Home inspectors have to look under floors where a person can barely crawl, or shouldn't. An inspection firm wants a small radio-controlled tracked robot that carries a camera through the access opening, shows a live picture, records it at 1080p on a removable card and brings its own light. It works over soil, gravel, pipes and puddle splashes at 0 to 40 °C. It must survive rolling over, must not flip backwards when its nose climbs, and must stop when the radio signal is lost.

The firm runs and repairs its own machines. Tracks must be changed on site with hand tools, without opening the electronics. Power comes from the firm's 20 V, 2 Ah slide-on tool packs (18 V nominal, 36 Wh; 104 x 78 mm; rails 50 mm wide, neck 42 mm, contacts 30 mm apart).

The maker is a small robot builder with sheet-metal, machining, welding, printing and electronics shops, and suppliers for mouldings, castings, rubber, finishing and drives.

| Target | Value |
|---|---|
| Yearly volume | 150 |
| Width; height with aerial | 270; 220 mm at most |
| Length working; packed | 600; 360 mm at most |
| Mass with battery | 4.1 kg at most |
| Added payload | 2.3 kg |
| Ground clearance | 25 mm at least |
| Laden climbing | 40 mm step, 30° slope |
| Level speed at 18 V | 0.35 m/s at least |
| Running time per pack | 2 h |
| Camera view | 15° down to 65° up |
| Recovery pull, rearward or upward | 190 N |
| Sideways knock: top of the robot; camera | 100 N; 50 N |
| Radio and picture under a floor | 30 m |
| Track change | 20 min |

# The design

**What the crawlspace asks**

At the target mass the laden robot weighs 6.4 kg, and the 190 N recovery pull is three times that weight. My estimate of the pieces comes to 4.4 kg, not 4.1, so I size the drives for 6.7 kg, or 66 N.

Three cases set the torque and the axle load at the 47.75 mm pitch radius:

- **Slope.** At 30°, with a tenth of the normal load as rolling drag, the pull is 66 x (0.5 + 0.087) = 39 N. That is 0.92 N m a track.
- **Turning on the spot.** With friction of 0.8, the scrubbing moment is 0.8 x 66 x 212.5 / 4 = 2,800 N mm. Over track centres 189 mm apart this is 15 N, or 0.7 N m a track.
- **A stone carried round a wheel.** This loads the axles more than the weight does, and is worked out below.

The 40 mm step sets the wheel size. The axles stand 52.75 mm high, above the step's edge. A 60 mm drum with the same belt and cleats would put them at 36.5 mm, below it.

**Two motors in a narrow hull**

Each gear motor is 82 mm long without its rear boss and terminals. Two on one axis need 164 mm. Tracks and running gear take 57 mm a side, so even at the 270 mm limit the hull would be only 151 mm wide inside. I therefore put the motors at opposite corners, right front and left rear, each directly on its wheel. The hull stays 127 mm wide and the robot 241 mm.

The motors are 32 mm planetary units rated at 1 N m, with a current limit that allows 2.5 N m. At 18 V they turn at 82 rpm. Twelve spikes at 25 mm pitch give 300 mm a turn, or 0.41 m/s.

**Keeping track loads off the gearbox**

I estimate the track at 8 N per mm of loop stretch, with 35 N set in each run. A 12 mm stone lengthens the loop by about 11 mm. Each run then carries 35 + 88 = 123 N, and the axle about 250 N.

The track's middle lies 33.5 mm outside the gearbox's face. Hung on the 6 mm shaft, 250 N would bend it to 250 x 33.5 / 21.2 = 395 MPa, above the 340 MPa yield of normalised C45 steel. So a turned 6061 housing bolts through the wall to the gearbox and carries a bronze bush within 1 mm of the track's middle. At its key hole about 335 mm³ of section modulus is left, so the stress is 250 x 21.5 / 335 = 16 MPa. A stainless hub runs in the bush and leaves the shaft mainly torque. A lip seal outside the bush keeps grit out.

**Tracks that can be tightened from outside**

A sprung idler would absorb stones, but adds a pivot and a spring in the dirt. I let the belt give instead. Each idler stands on a shoulder screw in a slotted slide outside the hull, clamped by two M5 bolts and set by a jack screw. The slide moves 9 mm in to free the track from its 5 mm spikes, and 5 mm out for tension and wear.

Three turns of the jack past snug move it 2.1 mm, which sets roughly the 35 N. The peak drive pull is 2.5 / 0.04775 = 52 N, and half of that comes off the slack run, so it stays taut at 20 °C. At 0 °C an estimated 26 N is left in each run, so the slack run has no reserve at peak pull and the jack needs another turn, which adds about 11 N. With the 12 mm stone the axle's seat sees 246 N x 19 mm = 4.7 N m. I estimate that it stays shut to about 7 N m.

The rubber track is cured round two nylon plies. It is the one piece that gets a mould at 150 robots a year, because a seamless belt with cleats can't be cut from stock. Wheels and track runners are milled from HDPE plate. The runner backs the lower run 0.5 mm above the belt and its toes keep coarse gravel away from the wheels. A laser-cut debris plate covers most of the outer side.

**A hull without tooling**

A moulded tub would need a large tool for 150 pieces. The hull is 2.5 mm 5052 sheet, laser-cut, folded and welded at its corners, with its belly 30 mm up. The lid flanges are folded first. The rear pair belongs to the side walls, so that the rear wall folds free. The lid clamps on eight spacers that hold its 3 mm foam gasket at 2 mm.

**Rolling over and rearing up**

Two stainless hoops flank the camera. Their underside is 162 mm high, and the tilting head reaches about 156 mm. For 100 N sideways each leg takes 50 N x 77 mm. On 6.35 mm rod (25.1 mm³) this is 153 MPa. Right over one leg the knock could bring up to 307 MPa, above the 205 MPa yield of annealed 304, so the rod must be cold-drawn to a higher proven yield. The legs stand in turned ferrules, so their screws carry no bending.

Longer tracks could stop a backward flip, but not within 360 mm packed. Two 7075 rods trail behind instead and touch the ground at about 28° nose-up. At 21 N on a tip the stress at the socket's mouth is 21 x 246 / 49 = 105 MPa, about a fifth of the yield. Each comes out after one thumb screw.

The rear handle is 8 mm stainless rod. At 190 N in mid-span it sees at most 190 x 76 / 4 / 50.3 = 72 MPa, and 97 MPa if lifted at one end, both below 205 MPa.

**Camera and light**

The robot turns on the spot, so a pan axis would only add height. A standard servo tilts the camera and both lamps together. The moving head weighs about 0.1 kg at 35 mm, or 0.035 N m, against 0.3 N m steady. Hanging the cradle on the horn alone would put the whole moment of a sideways knock into the servo's output bearing, so the far cheek runs on a bronze bush and pivot screw.

**Power and leads**

The pack slides onto a dock on the lid, where a gloved hand can change it. The dock is printed in PA12, since its grooves, catch and wire wells would need a complex mould. One control board carries a 10 A fuse, and the main switch behind it cuts everything else. The controller stops both tracks when the signal fails.

Motors, servo, camera, lamps, radios, seals and bushes are bought. Both aerials stand outside the metal hull. Lamp and camera leads cross the tilt hinge beside the cheeks, with 34 mm free between grommet and tie to take up the swing.

**Carrying a load**

Dock and camera leave no clear deck, so a bridge of folded 2 mm sheet stands over the pack, under four of the lid's screws. The load is strapped on through its slots. If a jolt pushes it sideways with three times its 23 N, each of the four legs takes 17 N x 55 mm. On a section of 8 mm³ this is 117 MPa, below the 160 MPa yield of 5052-H32. The bridge weighs 0.05 kg; the firm must still say whether that counts toward the 2.3 kg. The pack slides out under it, with its last 26 mm free for the hand. The load must not overhang the bridge's front edge, since the lamps swing up to within about 4 mm of it.

**Assembly and service**

The hull gets its press-in hardware, handle and voltmeter, then motors, bearings, wheels, slides, tracks, runners and plates, then the board on its tray. The lid is built separately, plugged into the board at two places and closed with eight screws, four of them through the bridge's feet.

To change a track, the mechanic takes off the debris plate (three screws), pulls the runner, loosens two bolts, turns the jack screw back and pushes the slide in. The hull stays shut.

**Check against the brief**

| Target | Verdict |
|---|---|
| Volume | Met: one mould, otherwise general shop processes |
| Width, height | Met: 241 mm; 192 mm at the aerial |
| Length | Met: 524 mm working, 318 mm with the rods out |
| Mass | Missed: about 4.4 kg estimated. Hull, lid and debris plates weigh about 1 kg, so 2 mm sheet in place of 2.5 mm saves 0.2 kg; wheels and runners must lose the other 0.1 kg, and the pull, the knocks and a 12 mm stone round each wheel be tested on the thinner sheet. This only just reaches 4.1 kg, and only without the bridge, so the lightened robot must be weighed |
| Payload | Drive torque as for the slope; the bridge holds a 69 N push by calculation and takes 2.25 kg besides its own 0.05 kg, which must be saved elsewhere if the firm doesn't count it; the laden robot's balance to be tested |
| Clearance | Met: 30 mm |
| Step, slope | To be tested: the slope takes 0.92 of the rated 1 N m before bearing and seal drag, so a long climb may draw on the 2.5 N m peak, and the motors' heating must be worked out |
| Speed | Met at 18 V: 0.41 m/s, less about 4% for rolling drag; about 0.34 at 15 V |
| Running time | To be tested: 36 Wh / 18 W is 2 h with no reserve for a cold pack, so the average draw must come down, first by dimming the lamps |
| View | Met: -20° to +75° |
| Pull and knocks | Handle and trailing rods hold by calculation, the hoops only in harder rod; sheet, screws, aerial and the servo's output bearing to be tested |
| Live picture, 1080p recording, light | Fitted, to be tested; 2 h on the 16 GB card allows 17 Mbit/s at most |
| 0 to 40 °C | Not shown: heat in the closed hull must be worked out |
| Radio, stop on lost signal, splashes, rolling over, backward flip, track change | To be tested |

The weak spots are my own trades. Without a recoil spring, a 16 mm stone brings the idler's seat to an estimated 6.4 N m, close to its limit, so the preload must be worked out with its scatter, and a larger screw used if it falls short. The aerial stands 23 mm above the hoops and takes the first blow when the robot rolls over. A stiff one could break there or wrench its socket, so it is a flexible whip. Whether it bends flat and springs back must be tested, and so must the 30 m range with a load on the bridge beside it. A load more than 24 mm tall stands above the hoops too and takes the blow on legs reckoned for a push of only 69 N. The 100 N knock would give 25 x 55 / 8 = 172 MPa, above yield, so they must be widened, and rolling over must also be tested laden. The servo's own potentiometer is the only position sensor. The dock must be tried with a purchased pack before its shape is released.

Three points are open and not yet in the model that follows: the hoops' rod, the bridge's legs and the weight. The weight saving holds up release, since it alters sheet parts, wheels, runners and bearing housings, whose 2.3 mm spigots must become shorter than the 2 mm wall or the screws won't clamp it.

design.py (build123d, millimetres) builds the pieces and their assembly, and ends with product, the parts list, where each made piece names the folder of its shop programs. Its other words: bodies: what moves as one, the first standing still; joins: how the copies of a body hold; joints: a tree, each at 0 in the pose drawn; after: joints that move first; holds_by: the pair that keeps a setting, or hand, or load; couples: gears, screws, belts and cables; rolls: how it runs on the floor; order: each copy with the way it comes from, and how far; show: about six seconds of the product at work; comes_out: pulls right out; along: threaded on before the wire is fixed; bends: pressed aside as the other moves; carries: the load of its use; yearly: how many are made in a year; spec: the ratings, loads, sizes and flows of such a product; drives: what moves each axis; tools: tool points with their payload; harnesses: wires and cables with their ends, holds and runs, cut to length. Part 1 of 3:

FILE: design.py
"""Tracked crawlspace inspection robot. X to its right, Y forward, Z up; the origin lies on the floor under the hull's middle."""
import math

from build123d import *


# ---------------------------------------------------------------- sizes
CLEAR = {3: 3.4, 4: 4.5}  # clearance holes, ISO 273 medium
THREAD_PITCH = {3: 0.5, 4: 0.7, 6: 1}
WASHER_T = {3: 0.5, 4: 0.8, 5: 1}  # ISO 7089
CLINCH_HOLE = {3: 4.2, 4: 5.4, 5: 6.4}  # for self-clinching nuts and standoffs
LEAD_IN, EDGE_BREAK = 0.5, 0.3
DRILL_POINT = 118
FOAM_T, FOAM_SET = 3, 2  # foam as cut, and as squeezed

# Tracks
WIDTH = 241
TRACK_W, BELT_T, TRACK_HOLE_D, TRACK_LINKS = 52, 3, 11, 29
# The belt is its own recoil spring, 8 N a mm of loop: a 12 mm stone carried round a wheel raises each run from 35 to 125 N and takes 1 N m
PLY_W, PLY_T = 20, 0.5  # dipped nylon fabric either side of the holes; it breaks at 40 N a mm of width and 30% stretch
PLY_LAP, PLY_GUM, PLY_RAMP, PLY_RAMP_R = 50, 0.3, 8, 10  # its ends step apart and lap by two pitches, with tie gum between them
PLY_OFFSET, PLY_STEP = (TRACK_W - PLY_W) / 2, (PLY_T + PLY_GUM) / 2
CLEAT_H, CLEAT_ROOT, CLEAT_TOP, CLEAT_FLAT, CLEAT_SWEEP = 3.5, 6, 4, 19, 14
WHEELBASE, WHEEL_D = 212.5, 92.5
FIRST_HOLE = -7  # along the pitch line, from the top of the rear wheel
PITCH_R = (WHEEL_D + BELT_T) / 2
TRACK_PITCH = (2 * WHEELBASE + 2 * math.pi * PITCH_R) / TRACK_LINKS
TRACK_X, AXLE_Y, AXLE_Z = (WIDTH - TRACK_W) / 2, WHEELBASE / 2, WHEEL_D / 2 + BELT_T + CLEAT_H

# Hull and lid
SHEET_T = 2.5  # also the inside radius of its bends
HULL_L, HULL_W, BELLY_Z, DECK_Z = 254, 127, 30, 87
HULL_H = DECK_Z - SHEET_T - FOAM_SET - BELLY_Z
WALL_X, REAR_Y, CEILING_Z = HULL_W / 2, -HULL_L / 2, DECK_Z - SHEET_T
CORNER_GAP, RELIEF_W = 0.2, 1.2  # corner seams, corner reliefs and bend reliefs are welded shut and dressed; drawn without the filler
END_WALL_X = WALL_X - SHEET_T - CORNER_GAP
FLANGE_W, FLANGE_RELIEF = 20, 6.5
REAR_FLANGE = (REAR_Y + SHEET_T + RELIEF_W, -106, 30)  # under a rod mount: folded from the side wall and welded to the rear wall
FLANGES = {  # ends and width of each wall's lid flanges; none overhangs the bend of a wall that is folded later; the antenna's jack hangs in the left gap
    (0, -1): [], (-1, 0): [REAR_FLANGE, (-87, -50, FLANGE_W), (-30, 6, FLANGE_W)], (1, 0): [REAR_FLANGE, (-87, 6, FLANGE_W)], (0, 1): [(-30, 30, FLANGE_W)]}
LID_CORNER_R, GASKET_W, LID_STOP_D = 2, 5, 9
LID_SCREWS = [(side * 50.5, y) for side in (-1, 1) for y in (-79, -2)] + [(side * 22, 114) for side in (-1, 1)]

# Gear motors: 32 mm face with four M3 on 26 mm and a 6 mm flatted shaft
GEARBOX_D, GEARBOX_L, CAN_D, CAN_L = 32, 34, 31, 48
MOTOR_PCD, MOTOR_THREAD_L, MOTOR_BOSS_D, MOTOR_BOSS_H = 26, 6, 16, 2
SHAFT_D, SHAFT_L, SHAFT_FLAT, FLAT_L = 6, 21, 5.5, 14
MOTOR_TAB_PITCH, MOTOR_TAB_L = 20, 6
MOTOR_RPM = 82  # 7800 rpm at 24 V, through 71:1, on the pack's 18 V
SLIP_FIT = 0.04  # comes off each shaft and pilot
FLAT_R = SHAFT_FLAT - SHAFT_D / 2 - SLIP_FIT / 4
GEARBOX_X = WALL_X - SHEET_T

# Bearing housings: each carries a bronze bush under its track's middle, so that pull and weight go into the hull and not the gearbox
HUB_BUSH_BORE, HUB_BUSH_OD, HUB_BUSH_L, HUB_BUSH_CH = 12, MOTOR_BOSS_D, 12, 0.4  # ISO 2795, sold oversize for an H7 seat; it bears 2 kN
HOUSING_D, HOUSING_L, HOUSING_FLANGE_D, HOUSING_FLANGE_T = 20, 39.5, 34, 4.5
HUB_SEAL_W, SEAL_GRIP = 3, 0.15  # a lip seal 12 x 16 x 3 shuts the bore beyond the bush; rubber is drawn this far into what it presses on
HUB_SEAL_X = WALL_X + HOUSING_L - LEAD_IN - HUB_SEAL_W
SPIGOT_D, SPIGOT_L, SPIGOT_HOLE_D = 18.7, 2.3, 19
KEY_HOLE_D, KEY_HOLE_LEAN = 6, 7.5  # reaches the set screw from below; a rubber plug then shuts it
KEY_PLUG_D, KEY_PLUG_BEAD_D, KEY_PLUG_RIM = 8.5, 7.2, 1
FELT_BORE, FELT_D, FELT_T = 5.2, MOTOR_BOSS_D, 2

# Wheels
WHEEL_W, SPIKES, SPIKE_H, SPIKE_W, SPIKE_ROOT, SPIKE_TIP, SPIKE_FILLET = 32, 12, 5, 6, 6, 4, 2.1
SPOKES, SPOKE_W, NAVE_D, RIM_BORE, WINDOW_R = 6, 8, 42, 76, 4.5
WHEEL_X = TRACK_X - WHEEL_W / 2  # the inner face
DRIVE_WEB, WHEEL_PCD, WHEEL_BOLTS = 28, 32, 3
HUB_D, HUB_FLANGE_T, HUB_L, PILOT_D, PILOT_L, HUB_RELIEF_D = 40, 4.5, 41.3, 22, 3, 7
HUB_NOSE_D, HUB_NOSE_L = 10.2, 2.4  # leads the stem through the seal's lip at 20 degrees
HUB_X = WHEEL_X + DRIVE_WEB
FLAT_X = GEARBOX_X + SHAFT_L - FLAT_L  # the shoulder of the shaft's flat stops the hub
SET_SCREW_X, SET_SCREW_L = 73, 3  # sunk in the stem, clear of the plug

# Idler axles, their seals and their tension slides
AXLE_D, AXLE_L, THRUST_T, IDLER_PLAY = 8, 30, 0.5, 1
AXLE_WASHER = dict(bore=6.4, outside=17, thickness=3)  # DIN 6340, hardened: the axle's shoulder is tightened on it to 8 N m
AXLE_SEAT_D, AXLE_SEAT_DEPTH = AXLE_WASHER["outside"] + 0.2, AXLE_WASHER["thickness"]  # the washer lies flush in the slide
IDLER_BUSH = dict(bore=AXLE_D, outside=12, length=12, flange=16)
BUSH_FLANGE_T, BUSH_OVERSIZE = 2, 0.04
IDLER_BORE = IDLER_BUSH["outside"] - 0.05  # 0.09 tight on the bushes, whose flanges are captive between shim and axle head
IDLER_WEB = AXLE_L - THRUST_T - 2 * BUSH_FLANGE_T - IDLER_PLAY
SLIDE_T, SLIDE_H, SLIDE_REACH = 12, 29, 64
V_RING_D, V_RING_H, V_RING_W, V_GROOVE_D = IDLER_BUSH["flange"], 3, 4.5, 26  # V-ring V-16A, fitted 4.5 +-0.6 wide: it turns with the wheel and wipes the slide
V_GROOVE_DEPTH = V_RING_W - (WHEEL_X - WALL_X - SLIDE_T)
DUST_CAP_D, DUST_CAP_H, DUST_CAP_T, DUST_CAP_GRIP, DUST_CAP_SEAT = 22, 7, 1.2, 0.2, 28  # a sealing cap over the axle's head, captive behind the debris plate
IDLER_BOSS_D, IDLER_ROOM_D = 30, 20
SLIDE_IN, SLIDE_OUT = 9, 5  # its travel: in, with the runner off, to lift the track over the spikes; out, for tension and wear
SLIDE_BOLTS = (28, 51)  # from the axle: a key reaches one between the spokes, the other past the rim
SLIDE_SLOT_W, SLIDE_POCKET_W, SLIDE_FLOOR = 5.2, 11, 5.5  # the close slots keep the axle within 0.4 of its height
JACK_DROP, JACK_L, JACK_HEAD_H = 10, 20, 2.8  # the jack screw's head bears on a plate post
# Three turns past snug move the slide out by 2.1 and set 35 N in each run, of which 20 K of cooling leave 26; the track is drawn as moulded

# Debris plates and track runners
PLATE_GAPS, PLATE_INSET = (2.5, 7), 2.5  # to the upper run, and to the lower one, which a pipe lifts by 6.2 at most between runner and wheel; behind the track's edge
POST_AF, POST_THREAD_L, POST_PIN_D, POST_PIN_L = 12, 12, 10.8, 38.3
POST_L = WIDTH / 2 - PLATE_INSET - SHEET_T - WALL_X
RUNNER_POSTS = [(-24, -JACK_DROP), (36, -JACK_DROP)]  # toward the drive wheel, and height over the axles
POSTS = [*RUNNER_POSTS, (6, 17)]
RUNNER_W, RUNNER_BORE, RUNNER_SOLE, RUNNER_BOSS, RUNNER_R, RUNNER_SCOOP_R, RUNNER_TOE_R = 38, 11, 12, 10, 5, 12, 2
RUNNER_WINDOWS, RUNNER_WINDOW_D = [(end * 42, -30) for end in (-1, 1)], 20
RUNNER_GAP, RUNNER_WHEEL_GAP = 0.5, 3  # to the belt, which touches it only on an obstacle; to the spikes

# Roll bars, handle, rear wall
BAR_D, BAR_X, BAR_Y, BAR_SPAN, BAR_H, BAR_BEND = 6.35, 49, 14, 89, 78, 13
HANDLE_D, HANDLE_SPAN, HANDLE_REACH, HANDLE_BEND, HANDLE_Z = 8, 76, 24, 8, 70
LEG_THREAD_L = 8
FERRULE_D, FERRULE_PITCH, FERRULE_L, FERRULE_RIM_D, FERRULE_RIM_T, FERRULE_HOLE_D = 10, 1, 12.5, 14, 1.5, 10.4
FERRULE_BORE, BAR_SINK = 6.4, 10.5  # each leg stands this deep under the deck, so that its tapped end bears no bending
SWITCH_X, SWITCH_Z, SWITCH_BUSH_D, SWITCH_BUSH_L, SWITCH_THROW = 51, 61, 12, 12, 13
SWITCH_CASE, SWITCH_PLATE_T, SWITCH_PIVOT, SWITCH_TABS, SWITCH_TAB_L = (29, 17.5, 20), 1, 7.8, (0, 9.5), 8
METER_Z, METER_BEZEL, METER_BEZEL_T, METER_WINDOW, METER_SCREW_X = 64, (48, 16), 2, (28, 10, 1), 20
METER_W, METER_H, METER_DEPTH, METER_PLAY = 30, 12, 4, 0.3  # its body, let into the wall
METER_SEAL_T, METER_SEAL_SET = 1, 0.8  # its gasket as cut, and as squeezed

# Trailing rods
ROD_BORE, ROD_D, ROD_L, ROD_X, ROD_RISE = 8, 7.94, 265, 56, 9  # 5/16 inch bar
ROD_ROOT_Y, ROD_ROOT_H = -101, 6  # the rod's front end; its height over the deck
ROD_SOCKET, ROD_GROOVE_AT, ROD_GROOVE_W, ROD_GROOVE_D = 19, 11, 4.5, 7
CAP_BORE, CAP_D, CAP_L, CAP_END, ROD_COLLAR_D, ROD_COLLAR_L = 7.5, 9.4, 20, 2, 13, 6
MOUNT_W, MOUNT_NOSE, MOUNT_CROWN, MOUNT_FOOT_W, MOUNT_FOOT_T = 13, 5, 9, 8.5, 6
MOUNT_SCREW_IN, MOUNT_HOLES = 10.5, {4: -13, 3: 0.5}  # y by thread: the M4 goes on through the lid into the hull's rear flange
THUMB_D, THUMB_L = 12, 6

# Battery: 20 V slide-on tool pack, upside down; y runs from its latch end, z from the face of its rails
PACK_Y, PACK_L, PACK_W, PACK_R = -111, 104, 78, 7
TOWER_H, PACK_SEAM, PACK_H, PACK_RIB_PITCH = 15, 28, 37, 6
BROW_W, BROW_H, BROW_T = 46, 2.5, 3  # the seam steps up over the latch
RAIL_W, RAIL_H, NECK_W, RAIL_FROM, TOWER_END = 50, 5, 42, 25, 79  # the pack's slide rails
LATCH_W, HOOK_Y, HOOK_L, HOOK_H, LATCH_TRAVEL = 32, 18, 6, 3.2, 3.5
BUTTON_W, BUTTON_TOP = 38, 18
DOCK_W, DOCK_FROM, DOCK_TO, DOCK_FLOOR, DOCK_PLAY, DOCK_WALL = 70, -10, 100, 14, 0.3, 3
DOCK_FLARE, DOCK_FLARE_L = 5, 20  # each side of the mouth: it centres a pack that comes 3.5 aside
DOCK_FLUTES_X, DOCK_FLUTES_Y, FLUTE_W, FLUTE_DEPTH = (23, 28), (8, 20, 32), 1.5, 0.8
DOCK_SCREWS = [(side * x, y) for side in (-1, 1) for x, y in ((17, 6), (30, 86))]  # the front pair squeezes the gasket
DOCK_SEAT = 4.5  # under the screw heads
COLLAR_W, COLLAR_L, COLLAR_H = 42, 15, 4  # locates the dock in the lid
COLLAR_R, DOCK_SEAL_W, DOCK_GROOVE_W = 3, 4, 4.8  # the gasket round it
BLADE_T, BLADE_X, BLADE_FROM, BLADE_TO, BLADE_Z, BLADE_H = 0.8, 15, 65, 92, 17, 7
TAB_Y, TAB_W, TAB_Z = 86, 6.3, 4  # 6.3 mm flat tab
TERMINAL_CAP_T, TERMINAL_SCREW_Y, TERMINAL_CAP_SEAT, TERMINAL_END = 4.5, 88, 1.8, 95
PACK_Z = DECK_Z + DOCK_FLOOR + DOCK_PLAY

# Load bridge: stands over the pack, under four of the lid's screws
BRIDGE_SCREWS = LID_SCREWS[:4]
BRIDGE_LEG_X, BRIDGE_LEG_W, BRIDGE_END, BRIDGE_GAP = 43.5, 12, 57, 4  # the gap over the pack leaves room for the load's straps
BRIDGE_Y = (BRIDGE_SCREWS[0][1] + BRIDGE_SCREWS[1][1]) / 2
BRIDGE_L = BRIDGE_SCREWS[1][1] - BRIDGE_SCREWS[0][1] + BRIDGE_LEG_W
BRIDGE_H = PACK_Z + PACK_H + BRIDGE_GAP - DECK_Z  # its underside, over the deck
BRIDGE_SLOT, BRIDGE_SLOT_PITCH = (22, 4), (64, 48)

# Aerials
ANTENNA_AT, ANTENNA_L, ANTENNA_BASE_D, ANTENNA_TIP_D, ANTENNA_CAP_L = (-52, -40), 102, 10, 7.6, 5
SMA_D, SMA_PITCH, SMA_HOLE_D, SMA_TAIL = 6.35, 25.4 / 36, 6.7, 11  # SMA bulkhead, 1/4-36
STUB_AT, STUB_HOLE_D, STUB_TAIL = (-40.5, -62), 5, 6  # the receiver's aerial

# Camera head; y and z run from the tilt axis
TILT_Y, TILT_Z, TILT_RANGE = 42, 100, [-20, 75]
BRACKET_T = 2  # also the inside radius of its bends
SERVO_L, SERVO_W, SERVO_UP, SERVO_DOWN, SERVO_AXIS = 40.4, 20, 10, 26.7, 10.1  # standard servo
SERVO_EARS, SERVO_EAR_T, SERVO_HOLE_PITCH = 54.5, 2.5, (49.5, 10)
SPLINE_D, SPLINE_TOP, SERVO_COLLAR_H = 5.9, 15.4, 1.6
HORN_D, HORN_T, HORN_PCD, HORN_TOP = 20, 2.5, 14, 16.6
SERVO_MID = SERVO_L / 2 - SERVO_AXIS
SERVO_SCREWS = [(SERVO_MID + a * SERVO_HOLE_PITCH[0] / 2, b * SERVO_HOLE_PITCH[1] / 2) for a in (-1, 1) for b in (-1, 1)]
CHEEK_X, CHEEK_R, WEB_Z = 27, 11, 20.5  # the cradle's inside
WEB_FROM, CHEEK_TO, WING_FROM, WEB_TO = -7.5, 7.5, 9.5, 19.5
HORN_ACCESS_D, HORN_HOLE_D = 6.5, 3.2
LAMP_X, LAMP_D, LAMP_L, LAMP_STUD_D, LAMP_STUD_L = 34, 18, 9, 10, 8
WING_X, BACKSTOP_X, BACKSTOP_TOP = (13, 43.5), (-16, 0), 31  # the camera lies between the wings and the backstop
WING_FACE = WEB_TO + 2 * BRACKET_T
EAR_X = CHEEK_X - HORN_TOP
PIVOT_BUSH = dict(bore=6, outside=10, length=6, flange=14)
PIVOT_PLAY, PIVOT_HEAD_D, PIVOT_HEAD_H, PIVOT_THREAD_L = 0.8, 10, 3, 5  # the horn locates the cradle; the pivot's play takes up the bends
PIVOT_NECK_D, PIVOT_NECK_L, PIVOT_SLOT_W, PIVOT_SLOT_H = 2.3, 1.2, 1.5, 1.5
PIVOT_L = PIVOT_BUSH["length"] + 2 * PIVOT_PLAY
UPSTAND_X, UPSTAND_R = -CHEEK_X + BUSH_FLANGE_T + PIVOT_PLAY, 8
BASE_T, BASE_FROM, BASE_TO, BASE_TAIL_X, EAR_POST_W, EAR_POST_TOP = SHEET_T, -29, 47, -5, 8, 9
BASE_SCREWS = [(0, -24), (0, 42), (-14, 42)]
CAMERA_W, CAMERA_H, CAMERA_L, CAMERA_BACK, CAMERA_R = 38, 21, 30, -9, 3
CAMERA_Z = WEB_Z + BRACKET_T + FOAM_SET
LAMP_Z = CAMERA_Z + CAMERA_H / 2  # level with the lens and ahead of it: the deck shades no floor that the camera sees
LENS_D, LENS_L, GLASS_D = 15, 5, 11
PLUG_AT, PLUG_SIZE, CARD_X = (-7, 3), (7, 12, 6), 9  # as seen from the front
CAMERA_SLOT_AT, CAMERA_SLOT = (10.5, 11.5), (11, 3)
STRAP_T, STRAP_BEND, STRAP_GAP, STRAP_SCREW_X, STRAP_END = 2, 2, 0.5, 27, 31.5
SOCKET_GRIP = 0.04  # of the sockets' springs on plug and card
STRAP_W, STRAP_Y = WEB_TO - WING_FROM, (WEB_TO + WING_FROM) / 2
GROMMET_HOLE_D, GROMMET_BORE, GROMMET_RIM, GROMMET_SKIN = 12, 8, 2, 0.6
GROMMET_PIERCING = 2  # smaller than every sleeved lead, so that the skin closes on it
SERVO_LEAD_X = EAR_X - SERVO_DOWN + 4
HEAD_LEAD_X, HEAD_LEAD_Y, HEAD_LEAD_L = 48, TILT_Y + 3, 34  # lamp and camera leads cross the hinge along its axis, from grommet to cheek
GROMMETS = [(-HEAD_LEAD_X, HEAD_LEAD_Y), (SERVO_LEAD_X, TILT_Y - 20), (HEAD_LEAD_X, HEAD_LEAD_Y)]  # left lamp; servo; right lamp and camera

# Electronics
STANDOFF_L, TRAY_W, TRAY_L = 8, 82, 168
TRAY_Z = BELLY_Z + STANDOFF_L
TRAY_SCREWS = [(a * 36, b * 79) for a in (-1, 1) for b in (-1, 1)]
BOARD_W, BOARD_L, BOARD_T, BOARD_R, BOARD_Y, BOARD_HOLE_D = 80, 104, 1.6, 2, 22, 3.2
BOARD_Z = TRAY_Z + STANDOFF_L
BOARD_SCREWS = [(a * 35.5, b * 47.5) for a in (-1, 1) for b in (-1, 1)]
RECEIVER_AT, RECEIVER_SIZE = (12, -62), (26, 40, 13)
SENDER_AT, SENDER_SIZE = (-18, -62), (24, 36, 9)
SOCKET_IN = 6  # from either unit's end to its sockets
TIE_MOUNT_W, TIE_MOUNT_H = 12.5, 3.4
LID_TIES = [(-27, 2, 0), (-4, 47, 90), (14, 16, 0)]  # x, y and turn
TRAY_TIE = (33.5, -56)

UP = (Align.CENTER, Align.CENTER, Align.MIN)
DOWN = (Align.CENTER, Align.CENTER, Align.MAX)


# ---------------------------------------------------------------- shared geometry
def bolt_circle(pcd, count, start):
    angles = [math.radians(start + 360 * k / count) for k in range(count)]
    return [(pcd / 2 * math.cos(a), pcd / 2 * math.sin(a)) for a in angles]


MOTOR_SCREWS = bolt_circle(MOTOR_PCD, 4, 45)
WHEEL_SCREWS = bolt_circle(WHEEL_PCD, WHEEL_BOLTS, 60)
HORN_SCREWS = bolt_circle(HORN_PCD, 4, 45)
MOUNT_BOLTS, MOUNT_SCREWS = ([(side * (ROD_X - MOUNT_SCREW_IN), ROD_ROOT_Y + y) for side in (-1, 1)] for y in MOUNT_HOLES.values())
BAR_FEET = [(side * BAR_X, BAR_Y + y) for side in (-1, 1) for y in (0, BAR_SPAN)]
HULL_NUTS = LID_SCREWS + MOUNT_BOLTS
LID_NUTS = MOUNT_SCREWS + [(x, PACK_Y + y) for x, y in DOCK_SCREWS] + [(x, TILT_Y + y) for x, y in BASE_SCREWS]


def span(x0, x1, y0, y1, radius=0, mode=Mode.ADD):
    """A rectangle by its limits, in the open sketch."""
    with Locations(((x0 + x1) / 2, (y0 + y1) / 2)):
        if radius:
            return RectangleRounded(abs(x1 - x0), abs(y1 - y0), radius, mode=mode)
        return Rectangle(abs(x1 - x0), abs(y1 - y0), mode=mode)


def folded(corners, thickness, radius):
    """Section of a bent sheet whose middle line runs through the corners."""
    with BuildSketch() as section:
        with BuildLine():
            FilletPolyline(*corners, radius=radius + thickness / 2)
        trace(line_width=thickness)
    return section.sketch


def blind_hole(diameter, depth, thread=0, thread_depth=0):
    """A drilled hole from z = 0 down, with the drill's point, and its thread at the major diameter."""
    point = diameter / 2 / math.tan(math.radians(DRILL_POINT / 2))
    with BuildPart() as hole:
        with BuildSketch(Plane.XZ):
            Polygon((0, 0), (0, -depth - point), (diameter / 2, -depth), (diameter / 2, 0), align=None)
        revolve(axis=Axis.Z)
        if thread:
            Cylinder(thread / 2, thread_depth, align=DOWN)
    return hole.part


def tapped_hole(thread, depth):
    pitch = THREAD_PITCH[thread]
    return blind_hole(thread - pitch, depth + 3 * pitch, thread, depth)


def side_plane(side, x):
    """Looks out of the right (1) or left (-1) side at x, from axle height; its x points to that side's drive wheel."""
    return Plane((side * x, 0, AXLE_Z), x_dir=(0, side, 0), z_dir=(side, 0, 0))


# ---------------------------------------------------------------- hull
def side_wall_holes():
    """Laser-cut holes of a side wall, in its side_plane."""
    with BuildSketch() as holes:
        with Locations((AXLE_Y, 0)):
            Circle(SPIGOT_HOLE_D / 2)
        with Locations(*[(bolt - AXLE_Y, 0) for bolt in SLIDE_BOLTS]):
            Circle(CLINCH_HOLE[5] / 2)
    return holes.sketch


def rear_wall_holes():
    """Laser-cut holes of the rear wall, by x and height over the floor."""
    with BuildSketch() as holes:
        with Locations((-HANDLE_SPAN / 2, HANDLE_Z), (HANDLE_SPAN / 2, HANDLE_Z)):
            Circle(CLEAR[4] / 2)
        with Locations((SWITCH_X, SWITCH_Z)):
            Circle(SWITCH_BUSH_D / 2 + 0.2)
        with Locations((0, METER_Z)):
            RectangleRounded(METER_W + 2 * METER_PLAY, METER_H + 2 * METER_PLAY, 1)
            with GridLocations(2 * METER_SCREW_X, 0, 2, 1):
                Circle(CLINCH_HOLE[3] / 2)
    return holes.sketch


def lid_flanges():
    """For each flange: the way out through its wall, its middle on that wall's outer face, its length and its width."""
    for (u, v), flanges in FLANGES.items():
        for start, end, width in flanges:
            yield Vector(u, v), Vector(u * WALL_X, v * HULL_L / 2) + Vector(abs(v), abs(u)) * (start + end) / 2, end - start, width


def make_hull():
    """A folded tub, TIG welded at its four corners and where its rear flanges meet the rear wall; the origin is the middle of its underside."""
    t, mid = SHEET_T, SHEET_T / 2
    x, y, top, lower = WALL_X - mid, HULL_L / 2 - mid, HULL_H - mid, Pos(0, 0, -BELLY_Z)
    with BuildPart() as hull:
        extrude(Plane.XZ * folded([(-x, HULL_H), (-x, mid), (x, mid), (x, HULL_H)], t, t), HULL_L / 2 - 2 * t, both=True)
        extrude(Plane.YZ * folded([(-y, HULL_H), (-y, mid), (y, mid), (y, HULL_H)], t, t), WALL_X - 2 * t, both=True)
        with BuildSketch(Plane.XY.offset(2 * t)):  # the walls run on into the corners
            with GridLocations(2 * x, 0, 2, 1):
                Rectangle(t, HULL_L)
            with GridLocations(0, 2 * y, 1, 2):
                Rectangle(2 * END_WALL_X, t)
        extrude(amount=HULL_H - 2 * t)
        for out, middle, length, width in lid_flanges():
            across = out.cross(Vector(0, 0, 1))
            with BuildSketch(Plane(middle, x_dir=-across, z_dir=out)):
                with Locations((0, HULL_H)):
                    Rectangle(length, 4 * t)
                    with GridLocations(length + RELIEF_W, 0, 2, 1):  # bend reliefs
                        SlotOverall(2 * FLANGE_RELIEF, RELIEF_W, rotation=90)
            extrude(amount=-t, mode=Mode.SUBTRACT)
            flange = folded([(-mid, HULL_H - 3 * t), (-mid, top), (-width, top)], t, t)
            extrude(Plane(middle, x_dir=out, z_dir=across) * flange, length / 2, both=True)
        with Locations(*TRAY_SCREWS):
            Hole(CLINCH_HOLE[3] / 2, t)
        with BuildSketch(Plane.XY.offset(HULL_H)):
            with Locations(*HULL_NUTS):
                Circle(CLINCH_HOLE[4] / 2)
        extrude(amount=-t, mode=Mode.SUBTRACT)
        for side in (-1, 1):
            wall = lower * side_plane(side, WALL_X).location
            extrude(wall * side_wall_holes(), -t, mode=Mode.SUBTRACT)
            with Locations(*[wall * Pos(*post) for post in POSTS]):
                Hole(4 / 2, t)
            with Locations(*[wall * Pos(AXLE_Y + u, v) for u, v in MOTOR_SCREWS]):
                Hole(CLEAR[3] / 2, t)
        extrude(lower * (Plane.XZ.offset(HULL_L / 2) * rear_wall_holes()), -t, mode=Mode.SUBTRACT)
    return hull.part


def make_lid():
    with BuildPart() as lid:
        with BuildSketch():
            RectangleRounded(HULL_W, HULL_L, LID_CORNER_R)
            for places, diameter in ((HULL_NUTS, CLEAR[4]), (BAR_FEET, FERRULE_HOLE_D), (LID_NUTS, CLINCH_HOLE[3]), (GROMMETS, GROMMET_HOLE_D),
                                     ([ANTENNA_AT], SMA_HOLE_D), ([STUB_AT], STUB_HOLE_D)):
                with Locations(*places):
                    Circle(diameter / 2, mode=Mode.SUBTRACT)
            with Locations((0, PACK_Y + TAB_Y)):
                RectangleRounded(COLLAR_W + 2 * DOCK_PLAY, COLLAR_L + 2 * DOCK_PLAY, COLLAR_R, mode=Mode.SUBTRACT)
        extrude(amount=SHEET_T)
    return lid.part


def make_lid_gasket():
    with BuildPart() as gasket:
        with BuildSketch():
            RectangleRounded(HULL_W, HULL_L, LID_CORNER_R)
            RectangleRounded(HULL_W - 2 * GASKET_W, HULL_L - 2 * GASKET_W, 2, mode=Mode.SUBTRACT)
            for out, middle, length, width in lid_flanges():
                with Locations(middle - out * width / 2):
                    Rectangle(width, length, rotation=90 * out.Y)
            with Locations(*HULL_NUTS):
                Circle(LID_STOP_D / 2, mode=Mode.SUBTRACT)
        extrude(amount=FOAM_T)
    return gasket.part


def make_lid_stop():
    """A lid screw clamps through it, which sets the gasket's squeeze."""
    return make_washer(CLEAR[4], LID_STOP_D, FOAM_SET)


def hoop(diameter, width, height, bend):
    """A U of rod that stands on z = 0, its legs along x and tapped M4."""
    thread = tapped_hole(4, LEG_THREAD_L)
    with BuildPart() as rod:
        with BuildLine(Plane.XZ):
            FilletPolyline((-width / 2, 0), (-width / 2, height), (width / 2, height), (width / 2, 0), radius=bend)
        with BuildSketch():
            with Locations((-width / 2, 0)):
                Circle(diameter / 2)
        sweep()
        with Locations(*[Location((side * width / 2, 0, 0), (180, 0, 0)) for side in (-1, 1)]):
            add(thread, mode=Mode.SUBTRACT)
    return rod.part


def make_roll_bar():
    return hoop(BAR_D, BAR_SPAN, BAR_H + BAR_SINK, BAR_BEND)


def make_bar_ferrule():
    """A socket for a roll bar's leg, nutted through the lid on a smear of sealant; its rim seats on z = 0."""
    with BuildPart() as ferrule:
        Cylinder(FERRULE_RIM_D / 2, FERRULE_RIM_T, align=UP)
        Cylinder(FERRULE_D / 2, FERRULE_L, align=DOWN)
        Hole(FERRULE_BORE / 2, BAR_SINK)
        rims = ferrule.edges().filter_by(GeomType.CIRCLE).group_by(Axis.Z)
        chamfer(rims[0] + rims[-1], LEAD_IN)
        Hole(CLEAR[4] / 2)
    return ferrule.part


def make_handle():
    return hoop(HANDLE_D, HANDLE_SPAN, HANDLE_REACH, HANDLE_BEND)


# ---------------------------------------------------------------- running gear
def on_pitch_line(s):
    """Point and outward normal at length s from the top of the rear wheel, going forward over the upper run."""
    half = WHEELBASE + math.pi * PITCH_R
    turns, s = divmod(s, half)
    angle = max(s - WHEELBASE, 0) / PITCH_R
    normal = Vector(math.sin(angle), math.cos(angle))
    flip = -1 if turns % 2 else 1
    return (Vector(min(s, WHEELBASE) - AXLE_Y, 0) + normal * PITCH_R) * flip, normal * flip


TRACK_HOLES = [FIRST_HOLE + k * TRACK_PITCH for k in range(TRACK_LINKS)]


def cleat(s):
    """A chevron with a flat middle at s; its arms sweep ahead to the belt's edges, and its root lies in the belt."""
    edge, crest = TRACK_W / 2 - LEAD_IN, BELT_T / 2 + CLEAT_H
    with BuildPart() as chevron:
        for z, ahead in ((-edge, CLEAT_SWEEP), (-CLEAT_FLAT / 2, 0), (CLEAT_FLAT / 2, 0), (edge, CLEAT_SWEEP)):
            point, normal = on_pitch_line(s + ahead)
            with BuildSketch(Plane(point + Vector(0, 0, z), x_dir=(normal.Y, -normal.X, 0), z_dir=(0, 0, 1))):
                Polygon((-CLEAT_ROOT / 2, 0), (CLEAT_ROOT / 2, 0), (CLEAT_TOP / 2, crest), (-CLEAT_TOP / 2, crest), align=None)
        loft(ruled=True)
    return chevron.part


def band(width, thickness):
    """A loop on the pitch line: x forward, y up, z across."""
    with BuildPart() as loop:
        with BuildSketch():
            SlotCenterToCenter(WHEELBASE, 2 * PITCH_R + thickness)
            SlotCenterToCenter(WHEELBASE, 2 * PITCH_R - thickness, mode=Mode.SUBTRACT)
        extrude(amount=width / 2, both=True)
    return loop.part


def make_track_ply():
    """Lies on the pitch line and carries the pull; its ends lap in the middle of the upper run, and the cure bonds them."""
    tip, root = PLY_LAP / 2, PLY_LAP / 2 + 2 * PLY_RAMP
    end = folded([(-root, 0), (-tip - PLY_RAMP, 0), (-tip, PLY_STEP), (tip, PLY_STEP)], PLY_T, PLY_RAMP_R)
    loop = band(PLY_W, PLY_T)
    with BuildPart() as ply:
        add(loop)
        with BuildSketch():
            span(-root, root, 0, PITCH_R + PLY_T)
        extrude(amount=PLY_W / 2, both=True, mode=Mode.SUBTRACT)
        for turn in (0, 180):
            extrude(Pos(0, PITCH_R) * Rot(0, 0, turn) * end, PLY_W / 2, both=True)
    return ply.part


PLIES = [Pos(0, 0, -PLY_OFFSET), Pos(0, 0, PLY_OFFSET) * Rot(0, 0, 180)]  # their laps lie half a loop apart


def make_track():
    """The seamless rubber that is cured round two plies."""
    belt, ply = band(TRACK_W, BELT_T), make_track_ply()
    cleats = [cleat(s - TRACK_PITCH / 2) for s in TRACK_HOLES]
    with BuildPart() as track:
        add(belt)
        with Locations(*[Plane(point, z_dir=normal) for point, normal in map(on_pitch_line, TRACK_HOLES)]):
            Hole(TRACK_HOLE_D / 2, BELT_T)
        add(cleats)
        with Locations(*PLIES):
            add(ply, mode=Mode.SUBTRACT)
    return track.part


def spike_ring():
    rim, tip = WHEEL_D / 2, WHEEL_D / 2 + SPIKE_H
    with BuildSketch() as ring:
        Circle(rim)
        with PolarLocations(0, SPIKES):
            Polygon((rim - 1, -SPIKE_ROOT / 2), (tip, -SPIKE_TIP / 2), (tip, SPIKE_TIP / 2), (rim - 1, SPIKE_ROOT / 2), align=None)
        fillet(ring.vertices().filter_by(lambda v: math.hypot(v.X, v.Y) < rim + 1), SPIKE_FILLET)
        fillet(ring.vertices().filter_by(lambda v: math.hypot(v.X, v.Y) > tip - 1), 1)
    return ring.sketch


def spoke_windows():
    with BuildSketch() as windows:
        Circle(RIM_BORE / 2 - 1)
        Circle(NAVE_D / 2, mode=Mode.SUBTRACT)
        with PolarLocations(RIM_BORE / 4, SPOKES):
            Rectangle(RIM_BORE / 2, SPOKE_W, mode=Mode.SUBTRACT)
        fillet(windows.vertices(), WINDOW_R)
    return windows.sketch


def wheel(web, bore, screws=()):
    """A spoked drum with a row of spikes; its inner face lies on z = 0, and its outer face is dished down to the web."""
    with BuildPart() as drum:
        Cylinder(WHEEL_D / 2, WHEEL_W, align=UP)
        with Locations((0, 0, web)):
            Cylinder(RIM_BORE / 2, WHEEL_W, align=UP, mode=Mode.SUBTRACT)
        Hole(bore / 2)
        rims = drum.edges().filter_by(GeomType.CIRCLE).group_by(Axis.Z)
        chamfer(rims[0] + rims[2] + rims[1].sort_by(SortBy.RADIUS)[:1], LEAD_IN)
        with BuildSketch(Plane.XY.offset(WHEEL_W / 2)):
            add(spike_ring())
            Circle(RIM_BORE / 2 + 1, mode=Mode.SUBTRACT)
        extrude(amount=SPIKE_W / 2, both=True)
        extrude(spoke_windows(), web, mode=Mode.SUBTRACT)
        if screws:
            with Locations(*screws):
                Hole(CLEAR[4] / 2)
    return drum.part


def make_drive_wheel():
    return wheel(DRIVE_WEB, PILOT_D, WHEEL_SCREWS)


def make_idler_wheel():
    """A boss in its dish takes the dust cap, and a groove in its inner face the V-ring."""
    drum = wheel(IDLER_WEB, IDLER_BORE)
    with BuildPart() as idler:
        add(drum)
        with BuildSketch(Plane.XZ) as boss:
            span(IDLER_ROOM_D / 2, IDLER_BOSS_D / 2, IDLER_WEB, WHEEL_W)
            span(0, DUST_CAP_D / 2, DUST_CAP_SEAT, WHEEL_W, mode=Mode.SUBTRACT)
            chamfer(boss.vertices().group_by(Axis.Y)[-1], LEAD_IN)
        revolve(axis=Axis.Z)
        with BuildSketch():
            Circle(V_GROOVE_D / 2)
            Circle(V_RING_D / 2, mode=Mode.SUBTRACT)
        extrude(amount=V_GROOVE_DEPTH, mode=Mode.SUBTRACT)
    return idler.part


def make_drive_hub():
    """The wheel seats under its flange, on z = 0. Its stem runs in the bronze bush, and a D-bore takes the torque from the 6 mm flatted shaft."""
    with BuildPart() as hub:
        Cylinder(HUB_D / 2, HUB_FLANGE_T, align=UP)
        Cylinder((PILOT_D - SLIP_FIT) / 2, PILOT_L, align=DOWN)
        Cylinder((HUB_BUSH_BORE - SLIP_FIT) / 2, HUB_L - HUB_NOSE_L, align=DOWN)
        with Locations((0, 0, -HUB_L)):
            Cone(HUB_NOSE_D / 2, (HUB_BUSH_BORE - SLIP_FIT) / 2, HUB_NOSE_L, align=UP)
        with Locations((0, 0, FLAT_X - HUB_X)):
            Cylinder(SHAFT_D / 2, SHAFT_L, align=DOWN, mode=Mode.SUBTRACT)
        rims = hub.edges().filter_by(GeomType.CIRCLE)
        by_size = rims.group_by(SortBy.RADIUS)
        chamfer(rims.group_by(Axis.Z)[0].sort_by(SortBy.RADIUS)[:1] + by_size[-1] + by_size[-2].sort_by(Axis.Z)[:1], LEAD_IN)
        with BuildSketch():
            Circle(SHAFT_D / 2)
            span(SHAFT_FLAT - SHAFT_D / 2, SHAFT_D, -SHAFT_D, SHAFT_D, mode=Mode.SUBTRACT)
        extrude(amount=-HUB_L, mode=Mode.SUBTRACT)
        with Locations((0, 0, FLAT_X + FLAT_L - HUB_X)):  # the broach runs out here
            Cylinder(HUB_RELIEF_D / 2, HUB_L, align=UP, mode=Mode.SUBTRACT)
        with Locations(*WHEEL_SCREWS):
            Hole(4 / 2)
        with Locations(Location((0, 0, SET_SCREW_X - HUB_X), (0, 90, 0))):
            Cylinder(4 / 2, HUB_BUSH_BORE, align=UP, mode=Mode.SUBTRACT)
    return hub.part


KEY_HOLE = Plane((0, 0, SET_SCREW_X - WALL_X), x_dir=Vector(1, 0).rotate(Axis.Z, -KEY_HOLE_LEAN), z_dir=Vector(0, -1).rotate(Axis.Z, -KEY_HOLE_LEAN))


def make_bearing_housing():
    """Lies on the hull's side at z = 0. One reamed bore centres it on the gearbox's boss and holds bush and seal."""
    with BuildPart() as housing:
        Cylinder(HOUSING_D / 2, HOUSING_L, align=UP)
        Cylinder(HOUSING_FLANGE_D / 2, HOUSING_FLANGE_T, align=UP)
        Cylinder(SPIGOT_D / 2, SPIGOT_L, align=DOWN)
        Hole(MOTOR_BOSS_D / 2)
        rims = housing.edges().filter_by(GeomType.CIRCLE)
        chamfer(rims.group_by(Axis.Z)[0] + rims.group_by(Axis.Z)[-1] + rims.group_by(SortBy.RADIUS)[-1], EDGE_BREAK)
        with Locations(*MOTOR_SCREWS):
            Hole(CLEAR[3] / 2)
        with Locations(KEY_HOLE):
            Cylinder(KEY_HOLE_D / 2, HOUSING_D, align=UP, mode=Mode.SUBTRACT)
    return housing.part


def make_washer(bore, outside, thickness):
    with BuildPart() as washer:
        Cylinder(outside / 2, thickness, align=UP)
        Hole(bore / 2)
    return washer.part


def make_felt_washer():
    return make_washer(FELT_BORE, FELT_D, FELT_T)


def slide_outline():
    with BuildSketch() as outline:
        span(0, SLIDE_REACH, -SLIDE_H / 2, SLIDE_H / 2)
        fillet(outline.vertices().group_by(Axis.X)[-1], 1.5)
        Circle(SLIDE_H / 2)
    return outline.sketch


def slide_slot(first, last, width):
    """Room for the bolts from first to last, over the whole travel."""
    with BuildSketch() as slot:
        with Locations(((first - SLIDE_IN + last + SLIDE_OUT) / 2, 0)):
            SlotCenterToCenter(last - first + SLIDE_IN + SLIDE_OUT, width)
    return slot.sketch


def make_idler_slide():
    """Lies on the hull's side at z = 0; the axle screws in at the origin, the jack screw into its tail."""
    thread = tapped_hole(4, JACK_L)
    with BuildPart() as slide:
        extrude(slide_outline(), SLIDE_T)
        with Locations((0, 0, SLIDE_T)):
            CounterBoreHole(6 / 2, AXLE_SEAT_D / 2, AXLE_SEAT_DEPTH)
        extrude(Plane.XY.offset(SLIDE_FLOOR) * slide_slot(*SLIDE_BOLTS, SLIDE_POCKET_W), SLIDE_T, mode=Mode.SUBTRACT)
        for bolt in SLIDE_BOLTS:
            extrude(slide_slot(bolt, bolt, SLIDE_SLOT_W), SLIDE_T, mode=Mode.SUBTRACT)
        with Locations(Location((SLIDE_REACH, -JACK_DROP, SLIDE_T / 2), (0, 90, 0))):
            add(thread, mode=Mode.SUBTRACT)
    return slide.part


def runner_outline():
    (first, height), (last, _) = RUNNER_POSTS
    sole = RUNNER_GAP - WHEEL_D / 2
    with BuildSketch() as outline:
        Polygon((-AXLE_Y, sole), (AXLE_Y, sole), (last + RUNNER_BOSS, height + RUNNER_BOSS), (first - RUNNER_BOSS, height + RUNNER_BOSS), align=None)
        with Locations((-AXLE_Y, 0), (AXLE_Y, 0)):
            Circle(WHEEL_D / 2 + SPIKE_H + RUNNER_WHEEL_GAP, mode=Mode.SUBTRACT)
        span(first + RUNNER_BOSS, last - RUNNER_BOSS, sole + RUNNER_SOLE, WHEEL_D, RUNNER_SCOOP_R, mode=Mode.SUBTRACT)
        fillet(outline.vertices().sort_by(Axis.Y)[-6:], RUNNER_R)
        fillet(outline.vertices().sort_by(Axis.Y)[:2], RUNNER_TOE_R)
    return outline.sketch


def make_track_runner():
    """Backs the lower run and guards it over the drums' whole width; its toes reach under both wheels and keep coarse gravel out of the nips.
    It hangs on two plate posts, shut in by the debris plate."""
    with BuildPart() as runner:
        extrude(runner_outline(), RUNNER_W)
        with Locations(*RUNNER_POSTS):
            Hole(RUNNER_BORE / 2)
        with Locations(*RUNNER_WINDOWS):
            Hole(RUNNER_WINDOW_D / 2)
    return runner.part


def make_debris_plate():
    upper, lower = PLATE_GAPS
    with BuildPart() as plate:
        with BuildSketch():
            with Locations((0, (lower - upper) / 2)):
                SlotCenterToCenter(WHEELBASE, WHEEL_D - upper - lower)
            with Locations(*POSTS):
                Circle(CLEAR[4] / 2, mode=Mode.SUBTRACT)
        extrude(amount=SHEET_T)
    return plate.part


def make_plate_post():
    thread = tapped_hole(4, POST_THREAD_L)
    with BuildPart() as post:
        with BuildSketch():
            RegularPolygon(POST_AF / 2, 6, major_radius=False)
        extrude(amount=POST_L - POST_PIN_L)
        Cylinder(POST_PIN_D / 2, POST_L, align=UP)
        chamfer(post.edges().group_by(Axis.Z)[-1], LEAD_IN)
        with Locations(Pos(0, 0, POST_L), Rot(180, 0, 0)):
            add(thread, mode=Mode.SUBTRACT)
    return post.part


# ---------------------------------------------------------------- trailing rods
ROD_WAY = Vector(0, -math.cos(math.radians(ROD_RISE)), math.sin(math.radians(ROD_RISE)))
ROD_PLANE = Plane((0, 0, ROD_ROOT_H), x_dir=(1, 0, 0), z_dir=ROD_WAY)  # in its mount: z along the rod, y toward the thumb screw


def mount_outline():
    """Side view of a rod mount: its top lies along the rod, its mouth square to it."""
    rise = math.tan(math.radians(ROD_RISE))
    _, y, z = ROD_PLANE.from_local_coords((0, MOUNT_CROWN, ROD_SOCKET))
    with BuildSketch() as outline:
        Polygon((y - z * rise, 0), (MOUNT_NOSE, 0), (MOUNT_NOSE, z - (MOUNT_NOSE - y) * rise), (y, z), align=None)
        fillet(outline.vertices().sort_by(Axis.Y)[2:], 2)
    return outline.sketch


def make_right_rod_mount():
    """Stands on the deck at z = 0, under the rod's front end."""
    socket = blind_hole(ROD_BORE, ROD_SOCKET)
    with BuildPart() as mount:
        extrude(Plane.YZ.offset(MOUNT_W / 2) * mount_outline(), MOUNT_W + MOUNT_FOOT_W, dir=(-1, 0, 0))
        with Locations((-MOUNT_W / 2, 0, MOUNT_FOOT_T)):
            Box(MOUNT_FOOT_W, 3 * ROD_SOCKET, ROD_SOCKET, align=(Align.MAX, Align.CENTER, Align.MIN), mode=Mode.SUBTRACT)
        with Locations(ROD_PLANE.offset(ROD_SOCKET)):
            add(socket, mode=Mode.SUBTRACT)
            Cone(ROD_BORE / 2, ROD_BORE / 2 + LEAD_IN, LEAD_IN, align=DOWN, mode=Mode.SUBTRACT)
        with Locations(ROD_PLANE.location * Location((0, 0, ROD_GROOVE_AT), (-90, 0, 0))):
            Cylinder(4 / 2, MOUNT_CROWN, align=UP, mode=Mode.SUBTRACT)
        for size, y in MOUNT_HOLES.items():
            with Locations((-MOUNT_SCREW_IN, y)):
                Hole(CLEAR[size] / 2)
    return mount.part


def make_left_rod_mount():
    right = make_right_rod_mount()
    with BuildPart() as mount:
        mirror(right, Plane.YZ)
    return mount.part


def make_trailing_rod():
    with BuildPart() as rod:
        Cylinder(ROD_D / 2, ROD_L, align=UP)
        chamfer(rod.edges().filter_by(GeomType.CIRCLE), LEAD_IN)
        with BuildSketch(Plane.XY.offset(ROD_GROOVE_AT)):  # takes the thumb screw's tip
            Circle(ROD_D)
            Circle(ROD_GROOVE_D / 2, mode=Mode.SUBTRACT)
        extrude(amount=ROD_GROOVE_W / 2, both=True, mode=Mode.SUBTRACT)
    return rod.part


def make_rod_collar():
    with BuildPart() as collar:
        Cylinder(ROD_COLLAR_D / 2, ROD_COLLAR_L, align=UP)
        Hole(ROD_BORE / 2)
        chamfer(collar.edges().filter_by(GeomType.CIRCLE), LEAD_IN)
    return collar.part


# ---------------------------------------------------------------- battery dock
def round_collar(width):
    with BuildSketch() as ring:
        RectangleRounded(COLLAR_W + 2 * width, COLLAR_L + 2 * width, COLLAR_R + width)
        RectangleRounded(COLLAR_W, COLLAR_L, COLLAR_R, mode=Mode.SUBTRACT)
    return ring.sketch

def make_dock():
    """Stands on the deck at z = 0; its lips, catch and blades mate with a 20 V slide-on tool pack."""
    inside, lip = RAIL_W / 2 + DOCK_PLAY, NECK_W / 2 + DOCK_PLAY
    ledge, top, stop = DOCK_FLOOR + RAIL_H, DOCK_FLOOR + TOWER_H, TOWER_END + DOCK_PLAY
    block_top = BLADE_Z + BLADE_H
    with BuildPart() as dock:
        with BuildSketch(Plane.YZ):
            Polygon((DOCK_FROM, 0), (DOCK_TO, 0), (DOCK_TO, top), (RAIL_FROM + 6, top), (RAIL_FROM, ledge), (DOCK_FROM + 6, ledge),
                    (DOCK_FROM, DOCK_FLOOR - 1), align=None)
        extrude(amount=DOCK_W / 2, both=True)
        with BuildSketch():
            span(-DOCK_W / 2, DOCK_W / 2, DOCK_FROM, DOCK_TO, 5)
        extrude(amount=top, mode=Mode.INTERSECT)
        with BuildSketch(Plane.XY.offset(DOCK_FLOOR)):  # grooves for the pack's rails, with a flared mouth
            span(-inside, inside, DOCK_FROM, stop)
            Polygon((-inside - DOCK_FLARE, DOCK_FROM), (inside + DOCK_FLARE, DOCK_FROM), (inside, DOCK_FROM + DOCK_FLARE_L),
                    (-inside, DOCK_FROM + DOCK_FLARE_L), align=None)
        extrude(amount=RAIL_H + 2 * DOCK_PLAY, mode=Mode.SUBTRACT)
        with BuildSketch(Plane.XY.offset(DOCK_FLOOR)):  # between the lips, with their lead-in
            Polygon((-inside, RAIL_FROM), (inside, RAIL_FROM), (lip, RAIL_FROM + 8), (lip, stop), (-lip, stop), (-lip, RAIL_FROM + 8), align=None)
        with BuildSketch(Plane.XY.offset(block_top)):  # seat of the terminal cap
            span(-lip, lip, stop, TERMINAL_END)
        extrude(amount=TOWER_H, mode=Mode.SUBTRACT)
        with BuildSketch(Plane.XY.offset(DOCK_FLOOR)):  # the latch's catch
            span(-LATCH_W / 2 - 1, LATCH_W / 2 + 1, HOOK_Y - DOCK_PLAY, HOOK_Y + HOOK_L + 2)
        extrude(amount=-LATCH_TRAVEL, mode=Mode.SUBTRACT)
        with BuildSketch(Plane.XZ.offset(-DOCK_FROM)):  # sunk panel in the rear face
            span(-19, 19, 2.5, DOCK_FLOOR - 3, 1.5)
        extrude(amount=-0.8, mode=Mode.SUBTRACT)
        with BuildSketch(Plane.XY.offset(2.5)):  # flutes beside it and down both sides
            with Locations(*[(side * x, DOCK_FROM) for side in (-1, 1) for x in DOCK_FLUTES_X]):
                Rectangle(FLUTE_W, 2 * FLUTE_DEPTH)
            with Locations(*[(side * DOCK_W / 2, y) for side in (-1, 1) for y in DOCK_FLUTES_Y]):
                Rectangle(2 * FLUTE_DEPTH, FLUTE_W)
        extrude(amount=top, mode=Mode.SUBTRACT)
        with BuildSketch():  # pockets in the underside
            for side in (-1, 1):
                span(side * 23, side * (DOCK_W / 2 - DOCK_WALL), DOCK_FROM + DOCK_WALL, 44, 2)
                span(side * 23, side * (DOCK_W / 2 - DOCK_WALL), 44 + DOCK_WALL, 71, 2)
            span(-20, 20, 29, 50, 2)
            span(-20, 20, 50 + DOCK_WALL, 71, 2)
            span(-11, 11, DOCK_FROM + DOCK_WALL, 13, 2)
        extrude(amount=DOCK_FLOOR - DOCK_WALL, mode=Mode.SUBTRACT)
        extrude(Pos(0, TAB_Y) * round_collar(DOCK_GROOVE_W), FOAM_SET, mode=Mode.SUBTRACT)
        with BuildSketch():
            with Locations((0, TAB_Y)):
                RectangleRounded(COLLAR_W, COLLAR_L, COLLAR_R)
        extrude(amount=-COLLAR_H)
        chamfer(dock.edges().group_by(Axis.Z)[0], LEAD_IN)
        with BuildSketch(Plane.XY.offset(TAB_Z + 9)):  # a well for each receptacle
            with Locations((-BLADE_X, TAB_Y), (BLADE_X, TAB_Y)):
                RectangleRounded(7, 11, 1)
        extrude(amount=-top, mode=Mode.SUBTRACT)
        for side in (-1, 1):  # the blades are potted in slits
            with Locations((side * BLADE_X, (BLADE_FROM + BLADE_TO) / 2, block_top)):
                Box(BLADE_T + DOCK_PLAY, BLADE_TO - BLADE_FROM + 2 * DOCK_PLAY, BLADE_H, align=DOWN, mode=Mode.SUBTRACT)
            with Locations((side * BLADE_X, TAB_Y, block_top)):
                Box(BLADE_T + DOCK_PLAY, TAB_W + 2 * DOCK_PLAY, block_top, align=DOWN, mode=Mode.SUBTRACT)
        with Locations((0, TERMINAL_SCREW_Y, block_top)):
            Hole(2.3 / 2, 10)
        with Locations(*[(x, y, DOCK_SEAT) for x, y in DOCK_SCREWS]):
            Cylinder(6.5 / 2, top, align=UP, mode=Mode.SUBTRACT)
            Hole(CLEAR[3] / 2, DOCK_SEAT)
    return dock.part


def make_dock_gasket():
    with BuildPart() as gasket:
        extrude(round_collar(DOCK_SEAL_W), FOAM_T)
    return gasket.part


def make_terminal_cap():
    """Keeps the blades down; the origin lies under its screw."""
    with BuildPart() as cap:
        with BuildSketch():
            span(-NECK_W / 2, NECK_W / 2, TOWER_END + 2 * DOCK_PLAY - TERMINAL_SCREW_Y, TERMINAL_END - DOCK_PLAY - TERMINAL_SCREW_Y, 1)
        extrude(amount=TERMINAL_CAP_T)
        chamfer(cap.edges().group_by(Axis.Z)[0], LEAD_IN)
        with Locations((0, 0, TERMINAL_CAP_T)):
            CounterBoreHole(CLEAR[3] / 2, 6.5 / 2, TERMINAL_CAP_T - TERMINAL_CAP_SEAT)
    return cap.part


def make_contact_blade():
    """Flat: x along the dock from the tab's middle, y up from the blade's lower edge."""
    with BuildPart() as blade:
        with BuildSketch() as outline:
            span(BLADE_FROM - TAB_Y, BLADE_TO - TAB_Y, 0, BLADE_H)
            span(-TAB_W / 2, TAB_W / 2, TAB_Z - BLADE_Z, 0)
            chamfer(outline.vertices().group_by(Axis.X)[0] + outline.vertices().group_by(Axis.Y)[0], 1)
        extrude(amount=BLADE_T)
    return blade.part


def make_load_bridge():
    """Straddles the pack, its feet on the deck at z = 0; the load's straps pass through its slots."""
    t, x, low, high = BRACKET_T, BRIDGE_LEG_X, BRACKET_T / 2, BRIDGE_H + BRACKET_T / 2
    section = folded([(-BRIDGE_END, low), (-x, low), (-x, high), (x, high), (x, low), (BRIDGE_END, low)], t, t)
    with BuildPart() as bridge:
        extrude(Plane.XZ * section, BRIDGE_L / 2, both=True)
        with BuildSketch():
            for side in (-1, 1):  # between the legs, clear of both aerials
                span(side * (x - 2 * t), side * (BRIDGE_END + t), BRIDGE_LEG_W - BRIDGE_L / 2, BRIDGE_L / 2 - BRIDGE_LEG_W)
            with GridLocations(*BRIDGE_SLOT_PITCH, 2, 2):
                SlotOverall(*BRIDGE_SLOT, rotation=90)
        extrude(amount=BRIDGE_H + 2 * t, both=True, mode=Mode.SUBTRACT)
        ends = bridge.edges().filter_by(Axis.Z).group_by(Axis.X)
        fillet(ends[0] + ends[-1], 2)
        with Locations(*[(across, y - BRIDGE_Y) for across, y in BRIDGE_SCREWS]):
            Hole(CLEAR[4] / 2)
    return bridge.part


# ---------------------------------------------------------------- camera head
BASE_Z = DECK_Z - TILT_Z
BASE_EDGES = (UPSTAND_X + 2 * BASE_T, EAR_X - 2 * BASE_T)  # where its bends begin
EAR_POSTS = [SERVO_MID + end * (SERVO_L + 0.5 + EAR_POST_W) / 2 for end in (-1, 1)]


def base_floor():
    with BuildSketch() as floor:
        span(*BASE_EDGES, -UPSTAND_R, BASE_TO)
        span(BASE_TAIL_X, BASE_EDGES[1], BASE_FROM, 0)
        ends = floor.vertices().group_by(Axis.Y)
        fillet(ends[0] + ends[-1], 3)
        with Locations(*BASE_SCREWS):
            Circle(CLEAR[3] / 2, mode=Mode.SUBTRACT)
    return floor.sketch


def base_posts():
    """The two posts for the servo's ears, above their bend, by y and z."""
    with BuildSketch() as posts:
        for y in EAR_POSTS:
            span(y - EAR_POST_W / 2, y + EAR_POST_W / 2, BASE_Z + 2 * BASE_T, EAR_POST_TOP)
        fillet(posts.vertices().group_by(Axis.Y)[-1], 3)
    return posts.sketch


def base_upstand():
    with BuildSketch() as upstand:
        span(-UPSTAND_R, UPSTAND_R, BASE_Z + 2 * BASE_T, 0)
        Circle(UPSTAND_R)
    return upstand.sketch


def make_tilt_base():
    """The origin lies on the tilt axis."""
    t, z = BASE_T, BASE_Z + BASE_T / 2
    with BuildPart() as base:
        extrude(Plane.XY.offset(BASE_Z) * base_floor(), t)
        extrude(Plane.YZ.offset(EAR_X - t) * base_posts(), t)
        extrude(Plane.YZ.offset(UPSTAND_X) * base_upstand(), t)
        for x, inward, y, width in [(UPSTAND_X + t / 2, 1, 0, 2 * UPSTAND_R)] + [(EAR_X - t / 2, -1, y, EAR_POST_W) for y in EAR_POSTS]:
            extrude(Plane.XZ.offset(-y) * folded([(x + inward * 2 * t, z), (x, z), (x, z + 2 * t)], t, t), width / 2, both=True)
        with Locations(Plane.YZ.offset(EAR_X)):
            with Locations(*SERVO_SCREWS):
                Hole(CLEAR[3] / 2, t)
        with Locations(Plane.YZ.offset(UPSTAND_X)):
            Hole(CLINCH_HOLE[3] / 2, t)
    return base.part


def cradle_web():
    reach = WING_X[1]
    with BuildSketch() as web:
        span(BRACKET_T - CHEEK_X, CHEEK_X - BRACKET_T, WEB_FROM, WING_FROM)
        span(-reach, reach, WING_FROM, WEB_TO)
        chamfer(web.vertices().filter_by(lambda v: abs(v.X) > LAMP_X and v.Y < STRAP_Y), 7)  # clears the cheeks in the flat blank
        with Locations(*[(side * (CHEEK_X - BRACKET_T), (CHEEK_TO + WING_FROM) / 2) for side in (-1, 1)]):
            SlotOverall(2 * BRACKET_T, WING_FROM - CHEEK_TO, mode=Mode.SUBTRACT)  # bend reliefs
    return web.sketch


def cradle_cheek():
    """A cheek below its bend, by y and z."""
    with BuildSketch() as cheek:
        span(WEB_FROM, CHEEK_TO, 0, WEB_Z - BRACKET_T)
        Circle(CHEEK_R)
    return cheek.sketch


def cradle_wings():
    """The two lamp wings above their bend, by x and z."""
    with BuildSketch() as wings:
        for side in (-1, 1):
            span(side * WING_X[0], side * WING_X[1], WEB_Z + 2 * BRACKET_T, LAMP_Z + LAMP_D / 2)
        fillet(wings.vertices().group_by(Axis.Y)[-1], 6)
        with Locations((-LAMP_X, LAMP_Z), (LAMP_X, LAMP_Z)):
            Circle(LAMP_STUD_D / 2 + 0.2, mode=Mode.SUBTRACT)
    return wings.sketch


def cradle_backstop():
    """The tab behind the camera, above its bend, by x and z."""
    with BuildSketch() as tab:
        span(*BACKSTOP_X, WEB_Z + 2 * BRACKET_T, BACKSTOP_TOP)
        fillet(tab.vertices().group_by(Axis.Y)[-1], 1)
    return tab.sketch
